**Kick-off: furry companion pet**

Families with young children, and older people who can't keep an animal, want something warm to hold that responds to them. We will build a hand-held, limbless robot pet covered in long fur, with two eyes and a head that moves. It is stroked and spoken to, and answers with small sounds and head movements. Plan for 20,000 a year.

**What it must do**
- Tilt its head at least 35° to each side, and nod at least 20° up and 15° down, at 100°/s or more.
- Notice strokes on its head, back and sides, and hear speech.
- Run for about 5 hours at a mean draw of 0.9 W.
- Have an off switch that works without software.

**Size and mass**
- At most 200 mm long, 145 mm wide and 105 mm high over the fur.
- Aim for 260 g; 320 g is the limit.

**Handling by children**
- The head survives 70 N of pull or push along the body, and 50 N sideways.
- Each eye holds against a 90 N pull, as toy safety testing asks.
- The gap between head and body never closes below 6 mm, even at the end stops.

**Charging**
- By USB-C cable. The plug's moulded body is up to 13 × 7 mm, and pushes with up to 20 N.
- On our charging tray, which needs a receiving coil about 40 mm across, no more than 7 mm above the tray's face.

**Use and repair**
- Dry rooms indoors. Loose fibres must not reach the mechanism.
- The fur comes off for repair without cutting a seam.

We can call on plastics and rubber moulders, toolmakers, sheet-metal and machining shops, printing services, a cut-and-sew house, electronics assemblers and the usual catalogue suppliers.

# The design

**What a child's hands do to it**

Moving the head is light work. I estimate the head at 66 g with its share of fur. Even if all of it sat at the front of the head shell, 42 mm ahead of the nod axis, it would ask 0.066 × 9.81 × 0.042 = 0.027 N m. Handling decides the structure: 50 N sideways at that same point is 2.1 N m about the neck, some eighty times as much. So the motors can be small, but they must not carry the head.

**A hard core in two lengths**

Under the fur lies a rigid core 150 long, 90 wide and 68 high: a head of 54, a gap of 8 and a body of 88. The fur makes an oval of about 180 × 130 × 94 round it.

The head tilts about a lengthwise axis 38 above the table, and nods about a crosswise axis 20 ahead of the body. Both motors could sit in the body, with a rod working the nod. That rod would have to lie on the tilt axis, or each tilt would also nod the head, and the wires need that place. So the nod servo rides in a barrel on the neck, inside the head.

Both drives are bought 13 g metal-geared servos, rated at 0.06 N m lasting, 0.18 N m at stall and 250°/s. The nod's 0.027 N m leaves a factor of two. For the tilt, a raised head puts its mass at most 42 × sin 25° = 18 mm above the axis, which is 0.012 N m.

**Bearings that spare the servos**

Hanging the head on the servos' shafts would save pieces, but would put the 2.1 N m on small output bearings. Instead the neck yoke has a 14 mm journal in a split acetal bush, clamped between the body shells. A shoulder and a flange take push and pull. The tilt servo's horn lies in an open jaw that passes torque only.

With 50 N at the front of the head, the journal bends by 50 × 59 = 2,950 N mm at the bush. Its slotted section has about 1,080 mm⁴, with 7.5 to the far edge, so the stress is about 20 MPa. Nylon with 30% glass bears some 100 MPa even when moist, so that suits it.

The shells round the bush are worse off. Front wall and saddle stand only 7.1 apart, so the wall sees 50 × 70 / 7.1 = 490 N on 18 × 1.6 mm, or 17 MPa in ABS.

The nod has two bearings about 37 apart. On the left the horn's hub runs in the yoke cap; on the right a 3 mm steel pin runs in a plastic bush. The same side load puts 2,100 / 37 = 57 N on each. The pin then bends over 3.1 mm: 57 × 3.1 / 2.65 = 67 MPa, which is easy for steel.

**Nodding without nipping a finger**

A square back on the head would hit the body. At 25° its upper edge would reach 12 cos 25° + 26 sin 25° = 21.9 mm behind the nod axis, and the body stands at 20. So the back leans away by 25° above and below the axis. The gap stays at 8 or more through the range, and at 6.8 on the upper stop.

Moulded stops lie 5° beyond each range: two ledges on the yoke for the nod, and a lug between two body walls for the tilt.

**Moulds that open straight**

At 20,000 a year the rigid plastic pieces that we make are injection moulded. The four shells are ABS with 1.6 walls, and need no slides. Their sides have 5° of draft outside and 1° inside, so the wall swells to 2.3 at the split, which is enough for a 1.1 lip. Screws enter from below through deep wells, so 8 mm screws close a 68 mm core.

A chassis carries servo, main board and rear board, and holds the cell down. A head frame joins the head to the nod bearings. Both are ABS, with slides for the holes that lie across the mould's draw. The touch electrodes are copper, blanked from strip.

**Fur that comes off and doesn't pull**

Bonding the fur to the shells would hide every screw for good. Instead it is a sewn cover of six panels over fibre filling, wadding and a knit lining that keeps fibres out. A 230 mm zip round the rump opens to 460 round, and so passes the core, whose girth is 275.

The neck cloth must not work against the servos. A shut pleat 15 deep gives the fur 30 of slack, so 53 between seams becomes 83; I estimate the need at 81. Under it, a mesh gusset has its own pleat.

Each eye is a polycarbonate dome with a barbed stem. A six-fingered nylon washer snaps over the barb behind the cloth.

**Cell, sound, touch and wires**

The cell is a flat 3.7 V, 1,200 mAh pouch, low in the body. A round 18 × 65 cell would run longer, but adds some 25 g to a pet that is already over its mass aim. A double servo stall draws an estimated 3.1 A; the cell's 3 C rating gives 3.6 A. The charging coil lies on the belly floor, 5.6 above the table.

Six electrodes feel strokes: crown, two cheeks, back and two flanks. A 28 mm speaker faces up through the back, and a microphone and light sensor look up through the crown. USB socket, latching switch and lamp sit under the zip. Two slotted ribs help the chassis to take the plug's push.

The nod servo's lead and the head's bundle run through a 6 mm channel on the tilt axis, so tilting twists them but doesn't drag them. Both have a slack loop in the body, and the bundle has a second one in the head.

**Putting it together, and opening it**

Servo, cap and yoke go together first, then drop between the frame's cheeks. The pin slips in from the side, and a rib of the upper head shell keeps it there. The frame is screwed into the lower head shell, and the head is closed.

In the body, coil and cell go in, then the chassis with its servo and rear board. The neck is laid in its bush, and the main board follows. Speaker and electrode leads are long enough to plug in with the upper shell lying alongside. Four screws close the body, and the cover is drawn on.

For repair, the zip opens, the cover folds back, and the same four screws give access to the main board. The cell lies under the chassis, so neck and chassis come out first.

**Check against the brief**

- Tilt 40° each way, nod 25° up and 20° down, against 35°, 20° and 15°: met on the bare core. Under the fur it is to be tested, since full tilt and nod together leave only about 2 of slack in the cloth. On a table, nodding down or tilting far also presses the chin on it and rocks the body. Even the bare head reaches about 42 below an axis 38 up at 35° of tilt, and 38 at 15° of downward nod, which leaves no room for the cloth. So there both are missed: the axis must rise, or the buyer must say whether moving in the hand is enough.
- Speed: to be tested inside the fur; the servo is rated at 250°/s.
- Touch and hearing: sensors are in place; sensitivity through fur is to be tested.
- Run time: 3.7 × 1.2 / 0.9 = 4.9 h. This meets "about 5 hours" with a new cell and no margin; an aged cell will fall short. That needs a larger cell, or the buyer's word on how long an aged one must last.
- Off switch: met. It cuts controller and servo supply without software.
- Size, about 180 × 130 × 94 against 200 × 145 × 105: met.
- Mass: the pieces add up to an estimated 287 g. The 320 g limit is met; the 260 g aim is missed. I see no cheap way to take 27 g out of a core that must stand up to these pulls and pushes, so I ask the buyer: will 287 g do?
- 70 N along the body: to be tested. I estimate that a pull draws the yoke out by 1.2, which leaves the jaw 0.7 on the horn. A push has 0.7 before the yoke strikes the horn's screw; its travel has to be worked out.
- 50 N sideways: to be tested. The front wall's 17 MPa is one concern. The other is side float, 0.6 at the pin and 0.4 at the cap, so a push either way can load the nod servo's shaft lengthwise before the frame meets the neck. Thrust washers must take up both floats.
- Eyes at 90 N: 28 MPa on the barb; to be tested.
- Finger gap, 6.8 at the worst stop, less 0.25 of neck play, against 6: met at rest. A push that moves the neck by 1.2, as the pull does, would leave 5.6; the head's back must then lean more.
- USB-C: the open zip and a 45 × 35 window behind it clear the plug's 13 × 7 body, so access is met; the 20 N push is to be tested.
- Tray coil, 40 across and 5.6 up, against 7: met.
- Fibres: lining and gusset cover the core except at the zip's window; to be tested in use.
- Removable fur: the zip is long enough, but the neck isn't shown to pass. As drawn, the gusset's fold is about 180 round and the fur's 256, but the head is 263; both must stretch that far or be cut fuller.

One weakness stays. Between the stops, a child who forces the head turns the servo's gears, and nothing slips to protect them. Each drive needs a slipping clutch, which isn't in the model yet.

design.py (build123d, millimetres) builds the pieces and their assembly, and ends with product, the parts list, where each made piece names the folder of its shop programs. Its other words: bodies: what moves as one, the first standing still; joins: how the copies of a body hold; joints: a tree, each at 0 in the pose drawn; holds_by: the pair that keeps a setting, or hand, or load; cables: drawn only; order: each copy with the way it comes from, and how far; show: about six seconds of the product at work; slings: cloth or cord fast to two bodies; in_place: wound, tied or threaded where it sits; yearly: how many are made in a year; spec: the ratings, loads, sizes and flows of such a product; drives: what moves each axis; tools: tool points with their payload. Part 1 of 2:

FILE: design.py
import functools
import math
import random

from build123d import *

# Noddy, a furry companion pet. It faces -y; a short head twists and nods on one neck under a zipped cover.

# Fur: one low oval
FUR_L, FUR_W, FUR_H, FUR_WIDEST, FUR_FLAT = 180, 130, 94, 36, 4.5  # FUR_FLAT: how much of the oval the table takes
FULL_FRONT, FULL_REAR, FULL_TOP, FULL_BOTTOM = 2.95, 2.25, 2.45, 2.85  # 2 would be an ellipse
FUR_TAPER, FUR_FALL, CHIN_RISE = 0.03, 0.01, 0.3  # toward the rump it widens, falls and sits fuller
SEAM_Z, PARTING_DEEP, PARTING_HIGH, PARTING_WIDE = 32, 4.5, 22, 33  # the face seam and the parting over it
HEAD_SEAM_Y, BODY_SEAM_Y = -45, 8
PLEAT_Y, PLEAT_GAP, PLEAT_RING, PLEAT_Z = -14, 0.1, (94, 60), 46  # a shut pleat round the neck, 15 deep or more, gives the fur 30 of slack
FUR_T, CLOTH_T = 0.48, 0.25  # the pile is a skin of pointed locks
LOCK_W, LOCK_STEP, LOCK_H = (2.1, 2.8), (5, 16), (1.2, 2.4)  # width and step: least on the face, most on the back; height: drawn at random between the two, then cut down on the face
LOCK_SUNK, LOCK_TIP, LOCK_CREST, WHORL_LOCKS, SKIRT, COMB = 1, 0.75, 0.65, 13, 2, 5
FOLDS, BROW_FOLDS = (145, 105), (108, 88)  # the sharpest ridge and groove that the cloth takes

# Eyes
EYE_D, EYE_H, EYE_RIM, EYE_RIM_H = 13, 6, 1, 1.6
EYE_X, EYE_Y, EYE_Z, EYE_YAW = 23.5, -73, 40, 25
HOLLOW, EYE_SEAT_R, EYE_SEAT_FLARE = (6.5, 28), 6.8, 12  # the dimple round each eye, from radius to radius
STEM_D, STEM_L, STEM_BORE, BARB = 5, 5.4, 2.4, 0.3
PATCH_BORE, PATCH_T, PATCH_SQUEEZED = 4.5, 1.5, 1.2
WASHER_D, WASHER_T, WASHER_H, WASHER_RIM, FINGER_ROOT_D, FINGER_RISE, FINGER_SLIT = 15, 1, 2.6, 1.2, 9, 45, 1

# Cover under the pile
LINING_T, WADDING_T, GUSSET_T, GUSSET_LAP = 0.75, 3, 0.5, 4
HEAD_LINING_Y, BODY_LINING_Y, HEAD_WADDING_Y, BODY_WADDING_Y = -27, (-8, 74), (-64, -40), (2, 74)  # both layers leave the socket and the button bare
GUSSET_PLEAT, GUSSET_MOUTH, GUSSET_BIGHT = 16, 9, 4  # its pleat sinks into the neck's gap and gives 27 of slack
FILL_Z, FILL_WINDOW = 10, (45, 35)  # fibre fills the cover out to the fur, but for the sole, the neck, wells over speaker and microphone, and a window behind the zip
ZIP_W, ZIP_T, ZIP_COIL, ZIP_SLIT, ZIP_SUNK, SLIDER_AT = 12, 0.5, (4, 1.5), 0.8, 0.9, 0.96  # size 3, along the whole seam of back and belly: the core's girth of 275 passes
LABEL, LABEL_R, LABEL_Y = (10, 24, 0.25), 0.5, 22

# Axes
AXIS_Z, NOD_Y = 38, -30
TWIST_RANGE, NOD_RANGE, OVERRUN = [-40, 40], [-20, 25], 5  # the stops lie so far beyond the ranges

# Core
WALL, RIB, LIP_H, LIP_T, PLAY = 1.6, 1.2, 1.3, 1.1, 0.2
RUNNING, FLOAT = 0.3, 0.6  # between two mouldings that run, and where several sizes add up
CRUSH, CRUSH_RIB_D = 0.2, 0.8  # the ribs in a press fit's hole are so much too tight
DRAFT, INNER_DRAFT, RIB_DRAFT = 5, 1, 0.7  # more outside than inside: the wall swells to carry its lip
CORE_H, CORE_R, EDGE_R = 68, 24, 8
BODY_W, BODY_FRONT, BODY_REAR, BODY_PLAN_R = 90, -10, 78, 42
HEAD_W, HEAD_BACK, HEAD_FRONT, HEAD_PLAN_R, HEAD_LEAN = 84, -18, -72, 40, NOD_RANGE[1]  # the back leans away as far as the head nods, so the gap never shuts on a finger
BOTTOM, TOP = AXIS_Z - CORE_H / 2, AXIS_Z + CORE_H / 2
FLOOR, CEILING = BOTTOM + WALL, TOP - WALL
SCREW_D, PILOT_D, CLEAR_D, BOSS_D, BOSS_DEEP = 2, 1.6, 2.2, 4.5, 5  # thread-forming screws
WELL_D, WELL_BOSS_D, WELL_Z, WELL_FLOOR = 5.2, 8, 55, 2
BODY_WELLS = [(s * x, y) for x, y in ((25, 1), (24, 59.5)) for s in (1, -1)]
HEAD_WELLS = [(s * x, y) for x, y in ((28, -46), (11, -61)) for s in (1, -1)]

# Micro servo, 13 g
SERVO_L, SERVO_W, SERVO_AXIS, SERVO_UP, SERVO_DOWN = 22.8, 12.2, 6.1, 6.8, 15.9
EARS_L, EARS_T, EARS_PITCH, SERVO_LEAD_Z = 32.3, 2.5, 27.8, -11.9
COLLAR_D, COLLAR_H, GEAR_COVER_D, SPLINE_D, SPLINE_H, SPLINE_TEETH = 11.6, 4, 5.6, 4.8, 3, 21
HORN_REACH, HORN_T, HORN_HUB_D, HORN_ROOT, HORN_TIP, HORN_WEB = 14, 1.5, 7.2, 5.3, 3.2, 1.2
SERVO_MID, GEAR_COVER_X = SERVO_AXIS - SERVO_L / 2, -6.6
EAR_HOLES = [SERVO_MID + s * EARS_PITCH / 2 for s in (-1, 1)]
SPLINE_TOP = SERVO_UP + COLLAR_H + SPLINE_H
HORN_TOP = SPLINE_TOP + HORN_WEB
TWIST_EARS_Y, NOD_EARS_X = 26, 3.5
TWIST_SERVO = Plane((0, TWIST_EARS_Y, AXIS_Z), x_dir=(1, 0, 0), z_dir=(0, -1, 0))
NOD_SERVO = Plane((NOD_EARS_X, NOD_Y, AXIS_Z), x_dir=(0, 1, 0), z_dir=(1, 0, 0))

# Neck
BARREL_R, BARREL_HALF, BARREL_GAP, SHIELD_AHEAD = 15.5, 14.6, 0.7, 6
BARREL_BORE_R = BARREL_R - WALL - PLAY
SHOULDER_Y, SHOULDER_H, LEDGE_Y = -13.2, 16, -16.5
JOURNAL_D, JOURNAL_PLAY, CHANNEL_W, WINDOW_X = 14, 0.15, 6, -3
FLANGE_D, FLANGE_Y, FLANGE_T, LUG_R, LUG_W, TWIST_STOP = 18, 0.7, 2, 16, 6, TWIST_RANGE[1] + OVERRUN
PADDLE_Y, PADDLE_T, PADDLE_W, JAW_H, JAW_OVER = 6.5, 2.2, 9, 4.2, 0.8  # the jaw runs on past the horn's tip
CAP_X, CAP_SPIGOT_H, CAP_NOSE_W, HUB_PLAY = BARREL_HALF - WALL, 1.5, 9, 0.1
CAP_SCREWS = [(-SHIELD_AHEAD, s * 11.8) for s in (1, -1)]
BUSH_D, BUSH_EAR, BUSH_EAR_T, SADDLE_Y = 18, 13, 2, -2.7
PIN_D, PIN_L, PIN_DEEP, PIN_BOSS_D, PIN_BOSS_X = 3, 10, 4.2, 7, -18.2
PIN_END_X = PIN_BOSS_X + PIN_DEEP - PIN_L
NOD_BUSH_D, NOD_BUSH_L, NOD_BUSH_FLANGE_D, NOD_BUSH_FLANGE_T = 4.5, 5, 7.5, 0.75

# Head frame
FRAME_Z, FRAME_T, FRAME_RIB_Z = 18, 3, 16.5
FRAME_STEPS = [(30.5, -25), (30.5, -40), (23, -40), (23, -55), (14, -55), (14, -40)]
CHEEK_T, CHEEK_R, CHEEK_FOOT_Y = 2, 4.8, -48
HORN_CHEEK_X, BUSH_CHEEK_X = NOD_EARS_X + HORN_TOP, PIN_BOSS_X - FLOAT
NOD_BUSH_AT = Plane((BUSH_CHEEK_X - NOD_BUSH_L + NOD_BUSH_FLANGE_T, NOD_Y, AXIS_Z), x_dir=(0, 1, 0), z_dir=(-1, 0, 0))
FRAME_SCREWS = [(s * x, y) for x, y in ((26.5, -34), (19.5, -51)) for s in (1, -1)]

# Chassis, cell and coil
DECK_Z, DECK_R = 15.5, 2
DECK_STEPS = [(36, 6), (36, 46), (28, 46), (28, 54), (16, 54), (16, 67)]
DECK_SCREWS = [(s * 32, y) for y in (12, 41) for s in (1, -1)]
DECK_WAY_X, DECK_WAY = 29, 13
TOWER_W, TOWER_L, TOWER_OVER = 4, 5.5, 3
CELL, CELL_BOARD, CELL_Y = (51.5, 34, 6), 4.5, 26
POCKET, POCKET_OPEN, POCKET_TOP, POCKET_LEAD_IN = (53, 35), (28, 16), 14, (0.6, 1.5)
COIL_D, COIL_BORE, FERRITE_T, COIL_T, CELL_PAD, CELL_PAD_T = 40, 20, 0.4, 1.2, (44, 30), 2
CELL_Z = (FLOOR + COIL_T + DECK_Z - CELL[2]) / 2  # between two pads, each squeezed by a third
TIE_W, TIE_T, TIE_LOOP, TIE_HEAD, TIE_Z = 2.5, 1, (5.3, 2.5), (4.5, 3, 4), 37  # the loop's width, and its reach beyond the post

# Boards
BOARD_T, BOARD_R = 1.6, 2
MAIN_BOARD, MAIN_HOLES, MAIN_Y, MAIN_Z = (56, 40), (49, 33), 34, 47
HEAD_BOARD, HEAD_HOLES, HEAD_BOARD_Y = (44, 20), 36, -43
REAR_BOARD, REAR_HOLES, REAR_Y, REAR_Z = (30, 26), 23, 66.8, 36
GUIDE_X, GUIDE_PRONG, GUIDE_GRIP = 13, 4, 5
MAIN_AT = Pos(0, MAIN_Y, MAIN_Z)
HEAD_AT = Pos(0, HEAD_BOARD_Y, CEILING - BOSS_DEEP - BOARD_T)
REAR_AT = Plane((0, REAR_Y, REAR_Z), x_dir=(-1, 0, 0), z_dir=(0, 1, 0)).location
MAIN_SCREWS = [(s * MAIN_HOLES[0] / 2, t * MAIN_HOLES[1] / 2) for t in (-1, 1) for s in (1, -1)]
HEAD_SCREWS = [(s * HEAD_HOLES / 2, 0) for s in (1, -1)]
REAR_SCREWS = [(s * REAR_HOLES / 2, 0) for s in (1, -1)]
SIGNAL_PLUG, POWER_PLUG = (1.25, 3.2, 4.2, 0.5), (2, 4.5, 6, 0.75)  # pitch, depth and height of the socket, its pins' hole
PLUG_PROUD, PLUG_TIGHT, SOCKET_WALL, SIGNAL_WAYS = 1.5, 0.04, 0.5, (2, 3, 6, 7)
# Each socket: its board, ways, family, place on the board, turn, and the side that it stands on
SOCKETS = {
    "coil": (MAIN_AT, 2, SIGNAL_PLUG, (-24.5, -8), 90, 1),
    "speaker": (MAIN_AT, 2, SIGNAL_PLUG, (16, -16.5), 0, 1),
    "nod": (MAIN_AT, 3, SIGNAL_PLUG, (-16, -16.5), 0, 1),
    "twist": (MAIN_AT, 3, SIGNAL_PLUG, (24.5, 5), 90, 1),
    "body touch": (MAIN_AT, 3, SIGNAL_PLUG, (7.5, -16.5), 0, 1),
    "head touch": (HEAD_AT, 3, SIGNAL_PLUG, (16, -7), 0, -1),
    "neck": (MAIN_AT, 6, SIGNAL_PLUG, (-4.5, -16.5), 0, 1),
    "rump": (MAIN_AT, 7, SIGNAL_PLUG, (-24.5, 4), 90, 1),  # one way stays empty: this plug can't enter the neck's socket
    "head": (HEAD_AT, 6, SIGNAL_PLUG, (-16, -7), 0, -1),
    "rear": (REAR_AT, 7, SIGNAL_PLUG, (0, 10), 0, -1),
    "cell": (MAIN_AT, 5, POWER_PLUG, (24, -7.5), 90, 1),
}

# Socket, button and lamp under the zip
USB, USB_MOUTH, USB_H = (8.94, 3.16), (8.34, 2.56), 9.25  # USB Type-C receptacle
USB_PEGS, USB_PEG_D, USB_PEG_HOLE = 7.5, 0.5, 0.65
BUTTON_Z, BUTTON_D, BUTTON_TOP, BUTTON_TRAVEL, BUTTON_LATCHED = 30, 4.8, 11.5, 2, 1.3
SWITCH_W, SWITCH_H, SWITCH_STEM, SWITCH_PITCH, SWITCH_PIN_HOLE = 5.8, 7, 2.8, (2, 4.5), 0.9  # latching push switch 5.8 x 5.8
LAMP_X, LAMP_D = -7.5, 1.6

# Sound, light and touch
SPEAKER_Y, SPEAKER_D, SPEAKER_H, SPEAKER_OPEN, SPEAKER_RIM_T, MAGNET_D = 37, 28, 5, 24, 1.1, 13.5
GASKET_D, GASKET_T, GASKET_SQUEEZED, GRILLE_D, GRILLE_PITCH = 30, 1.5, 1, 2.4, 3.55
CLAMP_PITCH, CLAMP_BORE = 40, 25
CLAMP_SCREWS = [(s * CLAMP_PITCH / 2, 0) for s in (1, -1)]
MIC_D, MIC_H, MIC_PITCH, MIC_PIN_HOLE, MIC_PORT, BOOT_D, BOOT_SQUEEZE, LIGHT_PORT = 6, 2.7, 2.54, 0.8, 3, 8.4, 0.8, 3
MIC_ON_BOARD, LIGHT_ON_BOARD = (-7, 0), (7, 0)
FOIL_T, FOIL_R, FOIL_LEAD_D = 0.2, 2, 2
CROWN_FOIL, CROWN_LEAD_H, BACK_FOIL, BACK_FOIL_Y = (26, 10), 21, (36, 18), 10
FLANK_FOIL, FLANK_FOIL_Y, FLANK_FROM, FLANK_LEAD = (30, 60), 20, 15, 20  # length and arc; degrees down from the top
CHEEK_FOIL, CHEEK_FOIL_Z, CHEEK_FROM, CHEEK_LEAD_H = (8, 40), 43.5, 2, 4  # height and arc; degrees forward from the side


def tan(degrees):
    return math.tan(math.radians(degrees))


# ---------------------------------------------------------------- Fur

def ramp(v, a, b):
    return min(max((v - a) / (b - a), 0), 1)


def ease(v, a, b):
    t = ramp(v, a, b)
    return t * t * (3 - 2 * t)


def dot(a, b):
    return a[0] * b[0] + a[1] * b[1] + a[2] * b[2]


def step(p, way, far):
    return (p[0] + way[0] * far, p[1] + way[1] * far, p[2] + way[2] * far)


def between(a, b, share):
    return step(a, step(b, a, -1), share)


def unit(v):
    return step((0, 0, 0), v, 1 / (math.hypot(*v) or 1))


def spanned(a, b, c):
    u, v = step(b, a, -1), step(c, a, -1)
    return (u[1] * v[2] - u[2] * v[1], u[2] * v[0] - u[0] * v[2], u[0] * v[1] - u[1] * v[0])


def outward(p):
    return unit(step(p, (0, BODY_FRONT, SEAM_Z), -1))


def off_eye(p):
    """How far p lies ahead of the nearer eye's seat, and aside from its axis."""
    d = (abs(p[0]) - EYE_X, p[1] - EYE_Y, p[2] - EYE_Z)
    ahead = d[0] * math.sin(math.radians(EYE_YAW)) - d[1] * math.cos(math.radians(EYE_YAW))
    return ahead, math.sqrt(max(dot(d, d) - ahead * ahead, 0)) + max(-ahead - EYE_D, 0)


def over_oval(p):
    x, y, z = p[0], p[1] / (FUR_L / 2), p[2] - FUR_WIDEST
    n = FULL_FRONT if y < 0 else FULL_REAR
    m, high = (FULL_TOP, (FUR_H - FUR_WIDEST) * (1 - FUR_FALL * y)) if z > 0 else (FULL_BOTTOM + CHIN_RISE * y, FUR_WIDEST + FUR_FLAT)
    plan = (abs(x / (FUR_W / 2 * (1 + FUR_TAPER * y))) ** n + abs(y) ** n) ** (1 / n)
    return math.hypot(x, p[1], z) * (1 - 1 / ((plan ** m + abs(z / high) ** m) ** (1 / m) + 1e-9))


def over_roots(p):
    """Height over the surface that the locks stand on: the oval with its skirt, parting and eye hollows."""
    p = (p[0], p[1], max(p[2], SKIRT) + min(p[2] - SKIRT, 0) / 4)
    ahead, aside = off_eye(p)
    parting = PARTING_DEEP * ease(abs(p[2] - SEAM_Z), PARTING_HIGH, -PARTING_HIGH / 4) * ease(abs(p[0]), PARTING_WIDE, PARTING_WIDE / 3) * (p[1] < 0)
    dimple = ramp(aside, *HOLLOW[::-1]) ** 3
    return (1 - dimple) * (over_oval(p) + LOCK_SUNK + parting) + dimple * (ahead - FUR_T)


def slope(p):
    return [(over_roots(step(p, a, 1)) - over_roots(step(p, a, -1))) / 2 for a in ((1, 0, 0), (0, 1, 0), (0, 0, 1))]


def rooted(p):
    for _ in range(4):
        up = slope(p)
        p = step(p, up, -over_roots(p) / max(dot(up, up), 0.5))
    return p


def lie(p):
    """The pile spreads from between the eyes, runs over the back, and falls down the sides and the rump."""
    n = unit(slope(p))
    flat = lambda v: unit(step(v, n, -dot(v, n)))
    droop = (0.45 + 2.2 * ease(p[2], 85, 15) + 4 * ease(p[1], 35, 80)) * max(ease(p[1], -82, -45), ease(p[2], SEAM_Z + 3, SEAM_Z - 8))
    return flat(step(flat((p[0], p[1] + FUR_L / 2, p[2] - SEAM_Z)), (0, 0, -1), droop))


def combed(p, far):
    for _ in range(3):
        p = rooted(step(p, lie(p), far / 3)) if p[2] > -6 * SKIRT else step(p, (0, 0, -1), abs(far) / 3)
    return p


def sized(span, p):
    """The pile is short round the eyes, on the face and at the table."""
    grown = ease(off_eye(p)[1], *HOLLOW) * (0.3 + 0.7 * ease(math.dist(p, (0, -FUR_L / 2, SEAM_Z)), 10, 95)) * (0.5 + 0.5 * ease(p[2], 0, 12))
    return span[0] + (span[1] - span[0]) * grown


def locks_apart(a, b):
    along = dot(step(b, a, -1), lie(between(a, b, 0.5)))
    return math.sqrt(max(math.dist(a, b) ** 2 - along ** 2, 0)) / sized(LOCK_W, a)


def sown_locks(dice):
    """Ring after ring of kite-shaped locks (root, side, end, side), which part where the pile spreads and close where it gathers."""
    nose, hem = rooted((0, -FUR_L / 2, SEAM_Z)), -2.5 * SKIRT
    ring = [rooted(step(nose, (math.sin(k * math.tau / WHORL_LOCKS), 0, math.cos(k * math.tau / WHORL_LOCKS)), LOCK_STEP[0] * 0.8)) for k in range(WHORL_LOCKS)]
    row, locks = [(nose, a, b) for a, b in zip(ring, ring[1:] + ring[:1])], []
    while any(p[2] > hem for lock in row for p in lock):
        ends = [combed(m := between(a, b, dice.uniform(0.4, 0.6)), sized(LOCK_STEP, m)) for _, a, b in row]
        for k in range(1, len(ends)):
            if ends[k][2] > -6 * SKIRT and locks_apart(ends[k - 1], ends[k]) < 0.55 and ends[k - 1] != ends[k - 2]:
                ends[k - 1] = ends[k] = rooted(between(ends[k - 1], ends[k], 0.5))
        locks += [(root, a, end, b) for (root, a, b), end in zip(row, ends)]
        roots, row = [a for _, a, _ in row], []
        for root, a, b in zip(roots, ends[-1:] + ends, ends):
            if a != b:
                count = max(round(locks_apart(a, b) + 0.15), 1) if min(a[2], b[2]) > 2 * SKIRT else 1
                sides = [a, *[rooted(between(a, b, k / count)) for k in range(1, count)], b]
                row += [(root, p, q) for p, q in zip(sides, sides[1:])]
    return [lock for lock in locks if max(p[2] for p in lock) > hem]


def brushed_locks(dice):
    """The locks stray along the pile; those that would tangle are eased apart."""
    locks = sown_locks(dice)
    corners = dict.fromkeys(p for lock in locks for p in lock)
    at = {p: combed(p, sized(LOCK_STEP, p) * dice.uniform(-0.35, 0.35)) if k and p[2] > 0 else p for k, p in enumerate(corners)}
    halves = [half for root, a, end, b in locks for half in ((root, b, a), (a, b, end))]
    beside = {p: [] for p in at}
    for half in halves:
        for p in half:
            beside[p] += [q for q in half if q != p]
    tangled = lambda a, b, c: max(a[2], b[2], c[2]) > -1 and dot(spanned(a, b, c), outward(a)) < 0.6 * max(math.dist(a, b), math.dist(b, c), math.dist(c, a))
    for _ in range(40):
        for p in [p for half in halves if tangled(*(at[q] for q in half)) for p in half if p[2] > -2.5 * SKIRT]:
            middle = tuple(sum(at[q][i] for q in beside[p]) / len(beside[p]) for i in range(3))
            at[p] = rooted(between(at[p], middle, 0.4))
    return [tuple(at[p] for p in lock) for lock in locks if max(at[p][2] for p in lock) > -1]


def lock_facets(lock, high):
    root, a, end, b = lock
    middle = between(a, b, 0.5)
    crest, tip = step(middle, outward(middle), high * LOCK_CREST), step(between(middle, end, LOCK_TIP), outward(middle), high)
    return [(root, crest, a), (a, crest, tip), (a, tip, end), (end, tip, b), (b, tip, crest), (b, crest, root)]


@functools.cache
def fur_facets():
    """Each lock rises to a tip, as high as the folds beside it allow."""
    dice = random.Random(COMB)
    locks = brushed_locks(dice)
    highs = [dice.uniform(*LOCK_H) * sized((0.4, 1), lock[2]) for lock in locks]
    limits = [BROW_FOLDS if any(y < HEAD_SEAM_Y and z > SEAM_Z for _, y, z in lock) else FOLDS for lock in locks]
    for _ in range(30):
        tufts = [lock_facets(lock, high) for lock, high in zip(locks, highs)]
        sides = {(f[i - 1], f[i]): (k, unit(spanned(*f)), f[i - 2]) for k, tuft in enumerate(tufts) for f in tuft for i in range(3)}
        folds = [(k, n, *sides[b, a][1:], a) for (a, b), (k, n, _) in sides.items() if (b, a) in sides]
        for k in {k for k, n, m, far, a in folds if dot(n, m) < math.cos(math.radians(limits[k][dot(n, step(far, a, -1)) >= 0]))}:
            highs[k] *= 0.88
    return [facet for tuft in tufts for facet in tuft]


def eye_plane(side):
    ahead = (side * math.sin(math.radians(EYE_YAW)), -math.cos(math.radians(EYE_YAW)), 0)
    return Plane((side * EYE_X, EYE_Y, EYE_Z), x_dir=(0, 0, 1), z_dir=ahead)


def enclosed(facets):
    edges = dict.fromkeys((f[i - 1], f[i]) for f in facets for i in range(3))
    under = [(b, a, (0, 0, -FUR_WIDEST)) for a, b in edges if (b, a) not in edges]
    return Solid(Shell([Face(Wire.make_polygon(facet)) for facet in facets + under]))


@functools.cache
def fur_body(outside):
    """All that the fur encloses, to its outer or its inner face."""
    return enclosed([tuple(step(p, outward(p), FUR_T * outside) for p in facet) for facet in fur_facets()])


@functools.cache
def root_body():
    """All that lies under the locks' roots."""
    return enclosed([half for root, a, end, b in brushed_locks(random.Random(COMB)) for half in ((root, b, a), (a, b, end))])


def slab(y0, y1, z0=-FUR_H, z1=2 * FUR_H):
    return Solid.make_box(2 * FUR_W, y1 - y0, z1 - z0, Plane((-FUR_W, y0, z0)))


def eye_seats(sunk):
    return [Solid.make_cone(EYE_SEAT_R + sunk, EYE_SEAT_R + sunk + EYE_H * tan(EYE_SEAT_FLARE), EYE_H, eye_plane(s).offset(-sunk)) for s in (1, -1)]


def neck_pleat(sunk):
    with BuildPart() as pleat:
        with BuildSketch(Plane.XZ.offset(-PLEAT_Y)):
            with Locations((0, PLEAT_Z)):
                Rectangle(2 * FUR_W, 2 * FUR_H)
                SlotOverall(PLEAT_RING[0] - 2 * sunk, PLEAT_RING[1] - 2 * sunk, mode=Mode.SUBTRACT)
        extrude(amount=PLEAT_GAP / 2 + sunk, both=True)
    return pleat.part


def panel_body(y0, y1, seam, side, outside, past=0):
    """That body between two seams, above or below a level seam, with the flat sole, the eyes' seats and the neck's pleat."""
    sunk = 0 if outside else CLOTH_T
    body = fur_body(outside) & slab(y0 - past, y1 + past, *((seam - past, 2 * FUR_H) if side > 0 else (sunk, seam + past)))
    if y0 < EYE_Y:
        return body.cut(*eye_seats(sunk))
    return body - neck_pleat(sunk) if y0 < PLEAT_Y else body


def fur_panel(*seams):
    with BuildPart() as panel:
        add(panel_body(*seams, True), clean=False)
        add(panel_body(*seams, False, past=1), clean=False, mode=Mode.SUBTRACT)
    return panel.part


# Back and belly part on the shells' split line, in front of the socket
FUR_PANELS = {"crown": (-FUR_L, HEAD_SEAM_Y, SEAM_Z, 1), "nape": (HEAD_SEAM_Y, BODY_SEAM_Y, SEAM_Z, 1), "back": (BODY_SEAM_Y, FUR_L, AXIS_Z + ZIP_SLIT / 2, 1),
              "chin": (-FUR_L, HEAD_SEAM_Y, SEAM_Z, -1), "throat": (HEAD_SEAM_Y, BODY_SEAM_Y, SEAM_Z, -1), "belly": (BODY_SEAM_Y, FUR_L, AXIS_Z - ZIP_SLIT / 2, -1)}


def make_crown_fur():
    with BuildPart() as crown:
        add(fur_panel(*FUR_PANELS["crown"]), clean=False)
        with Locations(eye_plane(1), eye_plane(-1)):
            Cylinder(STEM_D / 2, STEM_L, mode=Mode.SUBTRACT)
    return crown.part


def make_chin_fur():
    return fur_panel(*FUR_PANELS["chin"])


def make_nape_fur():
    return fur_panel(*FUR_PANELS["nape"])


def make_throat_fur():
    return fur_panel(*FUR_PANELS["throat"])


def make_back_fur():
    return fur_panel(*FUR_PANELS["back"])


def make_belly_fur():
    return fur_panel(*FUR_PANELS["belly"])


# ---------------------------------------------------------------- Eyes

ON_BASE = (Align.CENTER, Align.CENTER, Align.MIN)
UNDER_BASE = (Align.CENTER, Align.CENTER, Align.MAX)


def make_eye():
    rim, stem, grip = EYE_D / 2, STEM_D / 2, CLOTH_T + PATCH_SQUEEZED + WASHER_H
    with BuildPart() as eye:
        with BuildSketch(Plane.XZ):
            with BuildLine():
                Polyline((0, EYE_H), (0, -STEM_L), (stem - BARB, -STEM_L), (stem + BARB, -grip - BARB), (stem + BARB, -grip), (stem, -grip), (stem, 0), (rim, 0), (rim, EYE_RIM_H / 3))
                TangentArc((rim, EYE_RIM_H / 3), (rim - EYE_RIM, EYE_RIM_H), tangent=(0, 1))
                TangentArc((0, EYE_H), (rim - EYE_RIM, EYE_RIM_H), tangent=(1, 0))
            make_face()
        revolve(axis=Axis.Z)
        with Locations((0, 0, -STEM_L)):  # cored, so that the dome doesn't sink
            Cylinder(STEM_BORE / 2, STEM_L + EYE_H / 2, align=ON_BASE, mode=Mode.SUBTRACT)
    return eye.part


def ring(outer, bore, high):
    with BuildPart() as part:
        Cylinder(outer / 2, high, align=ON_BASE)
        Cylinder(bore / 2, high, align=ON_BASE, mode=Mode.SUBTRACT)
    return part.part


def make_eye_patch():
    return ring(WASHER_D, PATCH_BORE, PATCH_T)


def make_eye_washer():
    """Six fingers lean toward the stem's tip: they spread over the barb, and a pull sets them on end. The raised rim keeps the washer from turning inside out."""
    rim, root, bore, land = WASHER_D / 2, FINGER_ROOT_D / 2, STEM_D / 2, STEM_D / 2 + BARB
    with BuildPart() as washer:
        with BuildSketch(Plane.XZ) as section:
            Polygon((root, 0), (rim, 0), (rim, WASHER_H), (rim - WASHER_RIM, WASHER_H), (rim - WASHER_RIM, WASHER_T), (land + (WASHER_H - WASHER_T) / tan(FINGER_RISE), WASHER_T),
                    (land, WASHER_H), (bore, WASHER_H), (bore, (root - bore) * tan(FINGER_RISE)), align=None)
            fillet(section.vertices().sort_by_distance((rim - WASHER_RIM, WASHER_T, 0))[0], WASHER_T / 2)
        revolve(axis=Axis.Z)
        with PolarLocations(0, 3, angular_range=180):
            Box(FINGER_ROOT_D - PLAY, FINGER_SLIT, WASHER_H, align=ON_BASE, mode=Mode.SUBTRACT)
    return washer.part


# ---------------------------------------------------------------- Moulded features

def peg(x, y, tip, root, d):
    """A drafted boss or core, d across at its tip."""
    high = abs(root - tip)
    return Solid.make_cone(d / 2, d / 2 + high * tan(RIB_DRAFT), high, Plane((x, y, tip), z_dir=(0, 0, root - tip)))


def bore(x, y, z0, z1, d):
    return Solid.make_cylinder(d / 2, abs(z1 - z0), Plane((x, y, min(z0, z1))))


def pilot(x, y, mouth, end):
    """A deep pilot hole, which has its size halfway down the screw."""
    return peg(x, y, end, mouth, PILOT_D - (2 * abs(end - mouth) - BOSS_DEEP) * tan(RIB_DRAFT))


def rib(x0, x1, y0, y1, tip, root, at=Plane.XY):
    """A drafted block with these sizes at its tip."""
    grown = 2 * abs(root - tip) * tan(RIB_DRAFT)
    with BuildPart() as block:
        for z, more in ((tip, 0), (root, grown)):
            with BuildSketch(at.offset(z)):
                with Locations(((x0 + x1) / 2, (y0 + y1) / 2)):
                    Rectangle(abs(x1 - x0) + more, abs(y1 - y0) + more)
        loft(ruled=True)
    return block.part


def ribbed_hole(d, deep):
    """A press fit's hole, with a lead-in: it clears d, and four thin ribs are crushed."""
    with BuildPart() as hole:
        with BuildSketch():
            Circle((d + PLAY / 2) / 2)
            with PolarLocations((d - CRUSH + CRUSH_RIB_D) / 2, 4):
                Circle(CRUSH_RIB_D / 2, mode=Mode.SUBTRACT)
        extrude(amount=-deep)
        Cone(d / 2 - CRUSH, d / 2 + RUNNING, CRUSH + RUNNING, align=UNDER_BASE)
    return hole.part


def across(y):
    """The plane across the twist axis at y; its normal points forward."""
    return Plane((0, y, AXIS_Z), x_dir=(1, 0, 0), z_dir=(0, -1, 0))


def beside(x):
    """The plane across the nod axis at x; its own x points rearward."""
    return Plane((x, NOD_Y, AXIS_Z), x_dir=(0, 1, 0), z_dir=(1, 0, 0))


# ---------------------------------------------------------------- Shells

BODY = (BODY_W, BODY_FRONT, BODY_REAR, BODY_PLAN_R, INNER_DRAFT)
HEAD = (HEAD_W, HEAD_BACK, HEAD_FRONT, HEAD_PLAN_R, HEAD_LEAN)


def plan_of(link, inset, short=0):
    """A link's outline on the split line: square toward the neck, where it may stop short, and round at the far end."""
    wide, near, far, radius, _ = link
    way = math.copysign(1, far - near)
    y0, y1 = near + way * short, far - way * inset
    with BuildSketch() as plan:
        with Locations((0, (y0 + y1) / 2)):
            Rectangle(wide - 2 * inset, abs(y1 - y0))
        fillet(plan.vertices().filter_by(lambda v: abs(v.Y - y1) < 0.01), radius - inset)
    return plan.sketch


def swell(draft):
    return (CORE_H / 2 - CORE_R) * (tan(DRAFT) - tan(draft))


@functools.cache
def hull(link, inset, side=1, draft=DRAFT):
    """The upper or lower half of the body or the head, inset from its outside."""
    wide, near, far, radius, lean = link
    if side < 0:
        return hull(link, inset, 1, draft).mirror(Plane.XY.offset(AXIS_Z))
    if far < near:
        return hull((wide, -near, -far, radius, lean), inset, 1, draft).mirror(Plane.XZ)
    x, y, high, reach = wide / 2 - radius, far - radius, CORE_H / 2 - inset, radius - inset - swell(draft)
    with BuildSketch() as section:
        Polygon((0, 0), (reach, 0), (reach - high * tan(draft), high), (0, high), align=None)
        fillet(section.vertices().group_by(Axis.Y)[-1].sort_by(Axis.X)[-1], CORE_R - inset)
    flank, end = (Plane((x, y, AXIS_Z), x_dir=way, z_dir=(way[1], -way[0], 0)) * section.face() for way in ((1, 0, 0), (0, 1, 0)))
    with BuildPart() as half:
        revolve(flank, Axis((x, y, 0), (0, 0, 1)), 90)
        extrude(flank, y - near + EDGE_R, dir=(0, -1, 0))
        extrude(end, x, dir=(-1, 0, 0))
        add(Solid.make_box(x, y - near + EDGE_R, high, Plane((0, near - EDGE_R, AXIS_Z))))
        mirror(about=Plane.YZ)
        split(bisect_by=Plane((0, near, AXIS_Z), z_dir=(0, 1, -tan(lean))).offset(inset))
        fillet(half.faces().sort_by(Axis.Y)[0].edges().sort_by(Axis.Z)[1:], EDGE_R - inset)
    return half.part


def shell_half(link, side, wells, fittings):
    """The wall with its lip, its screw bosses or wells, and the ribs and bosses that grow from it."""
    if side > 0:
        posts = [peg(x, y, WELL_Z, TOP, BOSS_D) for x, y in wells]
    else:
        posts = [peg(x, y, WELL_Z, BOTTOM, WELL_BOSS_D) for x, y in wells]
        posts += [rib(x, math.copysign(link[0], x), y - RIB / 2, y + RIB / 2, BOTTOM + CORE_R, BOTTOM) for x, y in wells]
    rim = WALL + swell(INNER_DRAFT)
    within = hull(link, WALL / 2, 1) + hull(link, WALL / 2, -1)
    with BuildPart() as shell:
        add(hull(link, 0, side))
        add(hull(link, WALL, side, INNER_DRAFT), mode=Mode.SUBTRACT)
        with BuildSketch(Plane.XY.offset(AXIS_Z)):
            add(plan_of(link, rim - LIP_T - (side > 0) * PLAY / 2, short=EDGE_R + WALL - side * PLAY / 2))
            if side < 0:
                add(plan_of(link, rim), mode=Mode.SUBTRACT)
        extrude(amount=LIP_H + side * PLAY / 2, mode=Mode.SUBTRACT if side > 0 else Mode.ADD)
        add([fitting & within for fitting in posts + fittings])
        for x, y in wells:
            if side > 0:
                add(pilot(x, y, WELL_Z, TOP) & hull(link, WALL), mode=Mode.SUBTRACT)
            else:
                add([peg(x, y, WELL_Z - WELL_FLOOR, 0, WELL_D), bore(x, y, AXIS_Z, WELL_Z, CLEAR_D)], mode=Mode.SUBTRACT)
    return shell.part


def saddle(side):
    """With the front wall, a rib and two webs carry the neck bush."""
    root, half = AXIS_Z + side * CORE_H / 2, BUSH_EAR - 1
    webs = [rib(s * half, s * (half - WALL), BODY_FRONT, SADDLE_Y + RIB / 2, AXIS_Z + side * (BUSH_EAR_T + PLAY / 2), root) for s in (1, -1)]
    return [rib(-BUSH_EAR - 1, BUSH_EAR + 1, SADDLE_Y, SADDLE_Y + RIB, AXIS_Z, root), *webs]


def body_notches():
    """On the split line: the seat that clamps the bush in front, the socket and the lamp behind."""
    with BuildPart() as notches:
        with BuildSketch(across(FLANGE_Y)):
            Circle(BUSH_D / 2)
        extrude(amount=FLANGE_Y - SHOULDER_Y)
        with BuildSketch(across(BODY_REAR + WALL)):
            SlotOverall(USB[0] + 2 * PLAY, USB[1] + 2 * PLAY)
            with Locations((LAMP_X, 0)):
                Circle(LAMP_D / 2)
        extrude(amount=3 * WALL)
    return notches.part


def button_notch():
    """Open to the socket's notch, so that the button comes down into it with the chassis."""
    radius, high = BUTTON_D / 2 + RUNNING, AXIS_Z - BUTTON_Z
    with BuildPart() as notch:
        with BuildSketch(across(BODY_REAR + WALL)):
            with Locations((0, -high)):
                Circle(radius)
            Polygon((-radius, -high), (radius, -high), (radius + high * tan(INNER_DRAFT), 0), (-radius - high * tan(INNER_DRAFT), 0), align=None)
        extrude(amount=3 * WALL)
    return notch.part


def cell_pocket():
    """Four corners with a lead-in hold the cell in view until the chassis covers it."""
    x, y = (size / 2 + RIB for size in POCKET)
    flare, neck = POCKET_LEAD_IN[0], POCKET_TOP - POCKET_LEAD_IN[1]
    with BuildPart() as pocket:
        add(rib(-x, x, CELL_Y - y, CELL_Y + y, POCKET_TOP, BOTTOM))
        for z, more in ((BOTTOM, (BOTTOM - neck) * tan(RIB_DRAFT)), (neck, 0), (POCKET_TOP, flare)):
            with BuildSketch(Plane((0, CELL_Y, z))):
                Rectangle(POCKET[0] + 2 * more, POCKET[1] + 2 * more)
        loft(ruled=True, mode=Mode.SUBTRACT)
        add([rib(-a, a, CELL_Y - b, CELL_Y + b, BOTTOM, TOP) for a, b in ((POCKET_OPEN[0] / 2, 2 * y), (2 * x, POCKET_OPEN[1] / 2))], mode=Mode.SUBTRACT)
    return pocket.solids()


def twist_stops():
    """Two walls run in from the front wells; at either end of the twist a facet of the yoke's lug lies flat on one.
    A web ties each to the saddle, so that a pull on the head leaves the jaw on the horn."""
    x, top = LUG_R * math.sin(math.radians(TWIST_STOP)), AXIS_Z - (LUG_R - LUG_W) * math.cos(math.radians(TWIST_STOP))
    webs = [rib(s * x, s * (x + WALL), SADDLE_Y + RIB / 2, FLANGE_Y + FLANGE_T / 2, top, BOTTOM) for s in (1, -1)]
    return [rib(math.copysign(x, well), well, FLANGE_Y + PLAY, FLANGE_Y + FLANGE_T - PLAY, top, BOTTOM) for well, _ in BODY_WELLS[:2]] + webs


def board_guides():
    """Two slotted ribs come down over the rear board, and take the push and pull of the plug."""
    y, tip, half = REAR_Y + BOARD_T / 2, REAR_Z + REAR_BOARD[1] / 2 - GUIDE_GRIP, BOARD_T / 2 + PLAY
    flank = [(half + 1, tip - 0.5), (half + PLAY / 2, tip + 1), (half, tip + GUIDE_GRIP + FLOAT)]
    with BuildPart() as guides:
        add([rib(s * GUIDE_X, s * (GUIDE_X + RIB), REAR_Y - GUIDE_PRONG, BODY_REAR, tip, TOP) for s in (1, -1)])
        with BuildSketch(Plane.YZ):
            Polygon(*[(y + off, z) for off, z in flank], *[(y - off, z) for off, z in flank[::-1]], align=None)
        extrude(amount=REAR_BOARD[0], both=True, mode=Mode.SUBTRACT)
    return guides.solids()


def make_lower_body_shell():
    with BuildPart() as shell:
        add(shell_half(BODY, -1, BODY_WELLS, [*saddle(-1), *twist_stops(), *cell_pocket()] + [peg(x, y, DECK_Z, BOTTOM, BOSS_D) for x, y in DECK_SCREWS]))
        add([bore(x, y, DECK_Z, DECK_Z - BOSS_DEEP, PILOT_D) for x, y in DECK_SCREWS], mode=Mode.SUBTRACT)
        add([body_notches(), button_notch()], mode=Mode.SUBTRACT)
        with Locations((0, BODY_REAR, AXIS_Z)):  # the lip stops beside the socket and the lamp
            Box(-2 * LAMP_X + 2 * LAMP_D, 4 * WALL, LIP_H, align=ON_BASE, mode=Mode.SUBTRACT)
    return shell.part


def make_upper_body_shell():
    clamp_bosses = [(x, SPEAKER_Y + y) for x, y in CLAMP_SCREWS]
    with BuildPart() as shell:
        add(shell_half(BODY, 1, BODY_WELLS, [*saddle(1), *board_guides()] + [peg(x, y, CEILING - BOSS_DEEP, TOP, BOSS_D) for x, y in clamp_bosses]))
        add([bore(x, y, CEILING, CEILING - BOSS_DEEP, PILOT_D) for x, y in clamp_bosses], mode=Mode.SUBTRACT)
        with Locations((0, SPEAKER_Y, CEILING - WALL)):
            add(ring(GASKET_D + 2 * PLAY + 2, GASKET_D + 2 * PLAY, WALL))
        with BuildSketch(Plane.XY.offset(TOP)):
            with Locations((0, SPEAKER_Y)):  # grille
                Circle(GRILLE_D / 2)
                for k in (1, 2, 3):
                    with PolarLocations(k * GRILLE_PITCH, 6 * k):
                        Circle(GRILLE_D / 2)
        extrude(amount=-EDGE_R, mode=Mode.SUBTRACT)
        add(body_notches(), mode=Mode.SUBTRACT)
    return shell.part


def barrel_notch(gap=BARREL_GAP):
    """The back of the head opens round the yoke's barrel."""
    radius, half = BARREL_R + gap, BARREL_HALF + gap
    with BuildPart() as notch:
        with BuildSketch(across(NOD_Y)):
            Polygon(*[(s * (half + radius * tan(RIB_DRAFT) * (1 - 2 * abs(t))), 2 * s * t * radius) for s in (1, -1) for t in (-1, 0, 1)], align=None)
        extrude(amount=2 * radius, both=True)
        with Locations(beside(0)):
            Cylinder(radius, 4 * half, mode=Mode.INTERSECT)
    return notch.part


CHEEK_CENTRE = (HEAD_W / 2 - HEAD_PLAN_R, HEAD_FRONT + HEAD_PLAN_R)
CHEEK_LEAD_Y = CHEEK_CENTRE[1] - FOIL_R - FOIL_LEAD_D


def lead_notches():
    """The electrodes lie outside the head; their leads are laid into open notches, two in the rim and one over the barrel."""
    half = FOIL_LEAD_D / 2
    cheeks = [rib(s * (HEAD_W / 2 - 2 * WALL), s * (HEAD_W / 2 + WALL), CHEEK_LEAD_Y - half, CHEEK_LEAD_Y + half, AXIS_Z + CHEEK_LEAD_H, AXIS_Z) for s in (1, -1)]
    top = AXIS_Z + CROWN_LEAD_H - half  # round, as the wall is loaded there
    return [*cheeks, rib(-half, half, NOD_Y - WALL, HEAD_BACK, top, AXIS_Z) + Solid.make_cylinder(half, HEAD_BACK - NOD_Y + WALL, Plane((0, HEAD_BACK, top), z_dir=(0, -1, 0)))]


def frame_bosses():
    """Two rows of bosses carry the frame. Ribs tie them fore and aft: the rear row to a well and the back wall, the front row to floor and back wall."""
    ends = [HEAD_WELLS[0][1] + WELL_D / 2 + RIB] * 2 + [FRAME_STEPS[3][1] - 2] * 2
    ribs = [rib(x - RIB / 2, x + RIB / 2, end, HEAD_BACK, FRAME_RIB_Z, BOTTOM) for (x, _), end in zip(FRAME_SCREWS, ends)]
    return [peg(x, y, FRAME_Z, BOTTOM, BOSS_D) for x, y in FRAME_SCREWS] + ribs


def make_lower_head_shell():
    with BuildPart() as shell:
        add(shell_half(HEAD, -1, HEAD_WELLS, frame_bosses()))
        add([bore(x, y, FRAME_Z, FRAME_Z - BOSS_DEEP - 1, PILOT_D) for x, y in FRAME_SCREWS], mode=Mode.SUBTRACT)
        add(barrel_notch(), mode=Mode.SUBTRACT)
    return shell.part


def make_upper_head_shell():
    board_bosses = [(x, HEAD_BOARD_Y + y) for x, y in HEAD_SCREWS]
    keepers = [rib(s * (FLOAT - PIN_END_X), s * HEAD_W, NOD_Y - RIB / 2, NOD_Y + RIB / 2, AXIS_Z, TOP)  # they clear the lip, and one keeps the nod pin and its bush in
               - Pos(s * HEAD_W / 2, NOD_Y, AXIS_Z) * Box(4 * WALL, 4 * WALL, 2 * LIP_H + PLAY) for s in (1, -1)]
    with BuildPart() as shell:
        add(shell_half(HEAD, 1, HEAD_WELLS, keepers + [peg(x, y, CEILING - BOSS_DEEP, TOP, BOSS_D) for x, y in board_bosses]))
        add([bore(x, y, CEILING, CEILING - BOSS_DEEP, PILOT_D) for x, y in board_bosses], mode=Mode.SUBTRACT)
        for (x, y), d in ((MIC_ON_BOARD, MIC_PORT), (LIGHT_ON_BOARD, LIGHT_PORT)):
            add(bore(x, HEAD_BOARD_Y + y, CEILING - 1, TOP, d), mode=Mode.SUBTRACT)
        add([barrel_notch(), *lead_notches()], mode=Mode.SUBTRACT)
    return shell.part


# ---------------------------------------------------------------- Neck

def horn_outline(play=0, over=0):
    tip = HORN_REACH - HORN_TIP / 2
    with BuildSketch() as outline:
        Polygon((HORN_ROOT / 2 + play, 0), (HORN_TIP / 2 + play, tip), (-HORN_TIP / 2 - play, tip), (-HORN_ROOT / 2 - play, 0), align=None)
        with Locations((0, tip), (0, tip + over)):
            Circle(HORN_TIP / 2 + play)
        if over:
            with Locations((0, tip + over / 2)):
                Rectangle(HORN_TIP + 2 * play, over)
    return outline.sketch


def drafted_plate(outline, y0, y1, y_rear=None):
    """A plate across the twist axis whose faces are drafted both ways from x = 0."""
    with BuildPart() as plate:
        with BuildSketch(Plane.YZ):
            with Locations(((y0 + (y_rear or y1)) / 2, AXIS_Z)):
                Rectangle((y_rear or y1) - y0, CORE_H)
        extrude(amount=BARREL_HALF, both=True, taper=RIB_DRAFT)
        with BuildSketch(across(y1)):
            add(outline)
        extrude(amount=y1 - y0, mode=Mode.INTERSECT)
    return plate.part


def cable_way():
    """Open to -x: a channel along the journal, and a window in the barrel behind the servo's lead."""
    half, mouth = CHANNEL_W / 2, -2 * BARREL_HALF
    with BuildPart() as way:
        add(rib(SHOULDER_Y - 1 - NOD_Y, PADDLE_Y - 2 * PLAY - NOD_Y, -half, half, 0, mouth, beside(0)))
        with BuildSketch(across(PADDLE_Y - 2 * PLAY)):
            Circle(half)
        extrude(amount=PADDLE_Y - 2 * PLAY - SHOULDER_Y + 1)
        add(rib(SERVO_AXIS + PLAY / 2, SHOULDER_Y - NOD_Y, -half + PLAY, half - PLAY, WINDOW_X, mouth, beside(0)))
    return way.part


def boss_cores(d):
    """The bosses for the cap's screws are cored from -x."""
    return [peg(*at, CAP_X - BOSS_DEEP - 1, -BARREL_HALF, d).moved(beside(0).location) for at in CAP_SCREWS]


def stop_height(nod):
    """How far from the nod axis the edge of the head's notch stands, up or down, when the head has turned so far toward it."""
    radius, back = BARREL_R + BARREL_GAP, (HEAD_BACK - NOD_Y) * math.cos(math.radians(HEAD_LEAN))
    return radius * math.sin(math.acos(back / radius) + math.radians(HEAD_LEAN - nod))

def make_neck_yoke():
    floor = -BARREL_HALF + WALL
    down, up = (stop_height(abs(end) + OVERRUN) for end in NOD_RANGE)
    with BuildSketch() as flange:
        Circle(FLANGE_D / 2)
        Polygon((-LUG_W / 2, 0), (-LUG_W / 2, LUG_W / 2 - LUG_R), (0, -LUG_R), (LUG_W / 2, LUG_W / 2 - LUG_R), (LUG_W / 2, 0), align=None)  # the lug
    with BuildSketch() as paddle:
        Circle(JOURNAL_D / 2)
        with Locations((0, (HORN_REACH + JAW_OVER + WALL) / 2)):
            SlotOverall(HORN_REACH + JAW_OVER + WALL + 1, PADDLE_W, rotation=90)
    with BuildPart() as yoke:
        with BuildSketch(beside(0)):  # barrel, shoulder, and two ledges that stop the nod
            Circle(BARREL_R)
            Rectangle(SHOULDER_Y - NOD_Y, SHOULDER_H, align=(Align.MIN, Align.CENTER))
            with Locations((0, (up - down) / 2)):
                Rectangle(LEDGE_Y - NOD_Y, up + down, align=(Align.MIN, Align.CENTER))
        extrude(amount=BARREL_HALF, both=True, taper=INNER_DRAFT)
        split(bisect_by=beside(CAP_X), keep=Keep.BOTTOM)
        add(peg(0, 0, floor, BARREL_HALF, 2 * BARREL_BORE_R).moved(beside(0).location), mode=Mode.SUBTRACT)
        add(rib(-2 * BARREL_R, -SHIELD_AHEAD, -2 * BARREL_R, 2 * BARREL_R, floor, BARREL_HALF, beside(0)), mode=Mode.SUBTRACT)
        add([peg(*at, CAP_X, floor, BOSS_D).moved(beside(0).location) for at in CAP_SCREWS])
        add(peg(0, 0, PIN_BOSS_X, -BARREL_HALF, PIN_BOSS_D).moved(beside(0).location))
        with BuildSketch(across(PADDLE_Y + 1)):
            Circle(JOURNAL_D / 2)
        extrude(amount=PADDLE_Y + 2 - SHOULDER_Y)
        add(drafted_plate(flange.sketch, FLANGE_Y, FLANGE_Y + FLANGE_T))
        add(drafted_plate(paddle.sketch, PADDLE_Y, PADDLE_Y + PADDLE_T, PADDLE_Y + 2 * PADDLE_T))
        with BuildSketch(across(PADDLE_Y + PADDLE_T)):  # the jaw takes the twist servo's horn from below, by its flanks only
            add(paddle.sketch)
            add(horn_outline(PLAY / 2, JAW_OVER), mode=Mode.SUBTRACT)
            Rectangle(2 * JOURNAL_D, 2 * JOURNAL_D * 0.4, mode=Mode.SUBTRACT)
            Rectangle(2 * JOURNAL_D, JOURNAL_D, align=(Align.CENTER, Align.MAX), mode=Mode.SUBTRACT)
        extrude(amount=-JAW_H)
        add(cable_way(), mode=Mode.SUBTRACT)
        with BuildSketch(beside(CAP_X)):
            with Locations(*CAP_SCREWS):
                Circle(PILOT_D / 2)
        extrude(amount=-BOSS_DEEP - 2, mode=Mode.SUBTRACT)
        add(boss_cores(CLEAR_D), mode=Mode.SUBTRACT)
        with Locations(beside(PIN_BOSS_X).rotated((0, 180, 0))):  # the pin slips in, and lies between this floor and a rib of the head
            CounterSinkHole((PIN_D + PLAY / 2) / 2, PIN_D / 2 + RUNNING, PIN_DEEP, 90)
    return yoke.part


def servo_collar(more):
    """The outline of the servo's collar and gear cover, so much wider."""
    with BuildSketch() as outline:
        Circle(COLLAR_D / 2 + more)
        with Locations((GEAR_COVER_X, 0)):
            Circle(GEAR_COVER_D / 2 + more)
    return outline.sketch


def make_yoke_cap():
    """It carries the nod servo and shuts the barrel. The horn's hub runs in its bore, which is the nod's bearing on this side."""
    collar_top, face = NOD_EARS_X + SERVO_UP + COLLAR_H + PLAY, HORN_CHEEK_X - HORN_T - 2 * PLAY
    spigot = BARREL_BORE_R + 2 * CAP_X * tan(RIB_DRAFT) - PLAY / 2
    with BuildPart() as cap:
        with BuildSketch(Plane.XY.offset(CAP_X)):  # the spigot centres it in the barrel
            Circle(spigot)
            Circle(spigot - WALL, mode=Mode.SUBTRACT)
            Rectangle(2 * BARREL_R, 2 * BARREL_R, align=(Align.MAX, Align.CENTER), mode=Mode.SUBTRACT)
        extrude(amount=-CAP_SPIGOT_H)
        chamfer(cap.faces().sort_by(Axis.Z)[0].edges().filter_by(GeomType.CIRCLE).sort_by(SortBy.RADIUS)[-1], 0.5)
        with BuildSketch(Plane.XY.offset(CAP_X)):
            Circle(BARREL_R - PLAY)
            with Locations(((EAR_HOLES[0] + 1) / 2, 0)):
                SlotCenterToCenter(-EAR_HOLES[0] - 1, CAP_NOSE_W)
            with Locations(*CAP_SCREWS):
                Circle(CLEAR_D / 2, mode=Mode.SUBTRACT)
        extrude(amount=WALL)
        with BuildSketch(Plane.XY.offset(BARREL_HALF)):
            add(servo_collar(WALL))
        extrude(amount=face - BARREL_HALF)
        with BuildSketch(Plane.XY.offset(CAP_X)):  # the servo's collar is its pilot
            add(servo_collar(PLAY / 2))
        extrude(amount=collar_top - CAP_X, mode=Mode.SUBTRACT)
        with Locations((0, 0, face)):
            CounterSinkHole((HORN_HUB_D + HUB_PLAY) / 2, HORN_HUB_D / 2 + RUNNING, face - CAP_X, 90)
        for x in EAR_HOLES:
            add(peg(x, 0, NOD_EARS_X + EARS_T, CAP_X, BOSS_D))
            add(bore(x, 0, NOD_EARS_X, CAP_X, PILOT_D), mode=Mode.SUBTRACT)
    return cap.part


def make_neck_bush_half():
    front, rear = SHOULDER_Y + RUNNING / 2, FLANGE_Y - RUNNING / 2
    ear0, ear1 = BODY_FRONT + WALL + PLAY / 2, SADDLE_Y - PLAY / 2
    with BuildPart() as bush:
        with BuildSketch(Plane.XY):
            with Locations((0, (front + rear) / 2)):
                Rectangle(2 * BUSH_D, rear - front)
        extrude(amount=BUSH_D / 2, taper=RIB_DRAFT)
        Cylinder(BUSH_D / 2, 4 * BUSH_D, rotation=(90, 0, 0), mode=Mode.INTERSECT)
        with Locations((0, (ear0 + ear1) / 2)):  # ears hold it between wall and saddle
            Box(2 * BUSH_EAR, ear1 - ear0, BUSH_EAR_T, align=ON_BASE)
        Cylinder((JOURNAL_D + JOURNAL_PLAY) / 2, 4 * BUSH_D, rotation=(90, 0, 0), mode=Mode.SUBTRACT)
    return bush.part


def collars_under(screws, z):
    """They centre a plate on its bosses."""
    return [Pos(x, y, z - 1) * ring(BOSS_D + PLAY + 2, BOSS_D + PLAY, 1) for x, y in screws]


FRAME_BACK = Plane((0, HEAD_BACK, AXIS_Z), z_dir=(0, -1, tan(HEAD_LEAN))).offset(WALL + FLOAT)  # it clears the back of the head


def make_head_frame():
    deck, over = FRAME_Z + FRAME_T, AXIS_Z + CHEEK_R
    collars, holes = collars_under(FRAME_SCREWS, FRAME_Z), [peg(x, y, deck, FRAME_Z, CLEAR_D) for x, y in FRAME_SCREWS]
    with BuildPart() as frame:
        add([rib(x, x + s * CHEEK_T, CHEEK_FOOT_Y, NOD_Y + CHEEK_R, over, deck) for x, s in ((HORN_CHEEK_X, 1), (BUSH_CHEEK_X, -1))])
        add(rib(HORN_CHEEK_X - HORN_T, HORN_CHEEK_X + 1, NOD_Y - CHEEK_R + PLAY, NOD_Y + CHEEK_R - PLAY, AXIS_Z - HORN_HUB_D / 2 - 1, deck))
        with BuildSketch(beside(0)):  # the cheeks spread forward to the front screws
            Circle(CHEEK_R)
            Polygon((-CHEEK_R, 0), (CHEEK_FOOT_Y - NOD_Y, deck - AXIS_Z), (CHEEK_R + PLAY, deck - AXIS_Z), (CHEEK_R, 0), align=None)
        extrude(amount=HEAD_W, both=True, mode=Mode.INTERSECT)
        with BuildSketch(Plane.XY.offset(deck)) as floor:
            Polygon(*FRAME_STEPS[::-1], *[(-x, y) for x, y in FRAME_STEPS], align=None)
            fillet(floor.vertices(), DECK_R)
        extrude(amount=-FRAME_T, taper=INNER_DRAFT)
        split(bisect_by=FRAME_BACK)
        with BuildSketch(beside(HORN_CHEEK_X)):  # the nod servo's horn drops into this pocket
            add(horn_outline(PLAY / 2), rotation=180)
            with Locations((0, CHEEK_R / 2)):
                SlotCenterToCenter(CHEEK_R, HORN_HUB_D + PLAY, rotation=90)
        extrude(amount=-HORN_T - 1, mode=Mode.SUBTRACT)
        with Locations(NOD_BUSH_AT):  # the bush goes in from outside
            Cylinder(NOD_BUSH_D, NOD_BUSH_L - NOD_BUSH_FLANGE_T, align=UNDER_BASE)
            add(ribbed_hole(NOD_BUSH_D, NOD_BUSH_L), mode=Mode.SUBTRACT)
        with Locations(beside(HORN_CHEEK_X + CHEEK_T)):  # a flat seat for the horn screw's head
            Cylinder(BOSS_D / 2, CHEEK_T, align=ON_BASE, mode=Mode.SUBTRACT)
            Hole(CLEAR_D / 2, CHEEK_T)
        add(collars)
        add(holes, mode=Mode.SUBTRACT)
    return frame.part


# ---------------------------------------------------------------- Chassis and small mouldings

TOWERS = [(x, TWIST_EARS_Y, AXIS_Z, 1) for x in EAR_HOLES] + [(x, REAR_Y, REAR_Z, -1) for x, _ in REAR_SCREWS]
BOARD_POSTS = [(x, MAIN_Y + y) for x, y in MAIN_SCREWS]
POST_BORE_TOP = MAIN_Z - BOSS_DEEP - WALL


def tower_pilot(x, y, z, way, past=1):
    return Solid.make_cylinder(PILOT_D / 2, TOWER_L + 1 + past, Plane((x, y - way * past, z), z_dir=(0, way, 0)))


def make_chassis():
    top = DECK_Z + WALL
    collars, holes = collars_under(DECK_SCREWS, DECK_Z), [bore(x, y, DECK_Z, top, CLEAR_D) for x, y in DECK_SCREWS]
    with BuildPart() as chassis:
        with BuildSketch(Plane.XY.offset(DECK_Z)) as deck:
            Polygon(*DECK_STEPS, *[(-x, y) for x, y in DECK_STEPS[::-1]], align=None)
            with Locations(*[(s * (DECK_WAY_X + DECK_WAY / 2), CELL_Y) for s in (1, -1)]):  # open notches for the cell's and the coil's leads
                Rectangle(DECK_WAY, DECK_WAY, mode=Mode.SUBTRACT)
            fillet(deck.vertices(), DECK_R)
        extrude(amount=WALL)
        for x, y, z, way in TOWERS:  # for the twist servo, whose case drops between them, and for the rear board
            middle, face = x - math.copysign(RUNNING - PLAY / 4, x) * (way > 0), y + TOWER_OVER * tan(RIB_DRAFT)
            add(rib(middle - TOWER_W / 2, middle + TOWER_W / 2, face, y + way * TOWER_L, z + TOWER_OVER, top))
            add(tower_pilot(x, y, z, way), mode=Mode.SUBTRACT)
        add(slab(REAR_Y, BODY_REAR), mode=Mode.SUBTRACT)
        for (x0, y, z, way), (x1, *_) in (TOWERS[:2], TOWERS[2:]):  # a web braces each pair; the servo sits on the front one
            add(rib(x0, x1, y + way * TOWER_L / 2, y + way * (TOWER_L / 2 + RIB), z - SERVO_W / 2, top))
        for x, y in BOARD_POSTS:
            add(peg(x, y, MAIN_Z, top, BOSS_D + 0.5))
            add([peg(x, y, POST_BORE_TOP, DECK_Z, CLEAR_D + PLAY), pilot(x, y, MAIN_Z, POST_BORE_TOP)], mode=Mode.SUBTRACT)
        add(collars)
        add(holes, mode=Mode.SUBTRACT)
    return chassis.part


def make_speaker_clamp():
    with BuildPart() as clamp:
        with BuildSketch():
            Circle(SPEAKER_D / 2 + 1)
            SlotCenterToCenter(CLAMP_PITCH, BOSS_D + 2)
            Circle(CLAMP_BORE / 2, mode=Mode.SUBTRACT)
            with Locations(*CLAMP_SCREWS):
                Circle(CLEAR_D / 2, mode=Mode.SUBTRACT)
        extrude(amount=-WALL)
        add(ring(SPEAKER_D, CLAMP_BORE, BOSS_DEEP - GASKET_SQUEEZED - SPEAKER_RIM_T))  # bears on the basket's rim
    return clamp.part


def make_speaker_gasket():
    return ring(GASKET_D, SPEAKER_OPEN, GASKET_T)


def make_microphone_boot():
    with BuildPart() as boot:
        add(ring(BOOT_D, MIC_PORT, BOSS_DEEP + BOOT_SQUEEZE))
        fillet(boot.edges().group_by(Axis.Z)[-1].sort_by(SortBy.RADIUS)[-1], 1)
        Cylinder((MIC_D - PLAY) / 2, MIC_H + PLAY, align=ON_BASE, mode=Mode.SUBTRACT)
    return boot.part


def sheet(size, radius, thick, holes=()):
    with BuildPart() as part:
        with BuildSketch():
            RectangleRounded(*size, radius)
            for at, d in holes:
                with Locations(at):
                    Circle(d / 2, mode=Mode.SUBTRACT)
        extrude(amount=thick)
    return part.part


def make_cell_pad():
    return sheet(CELL_PAD, DECK_R, CELL_PAD_T)


# ---------------------------------------------------------------- Touch electrodes

CROWN_FOIL_HOLES = [(at, LIGHT_PORT + 1) for at in (MIC_ON_BOARD, LIGHT_ON_BOARD)]
FLANK_FOIL_R = CORE_R - WALL - FOIL_T  # the body's electrodes lie inside its shell
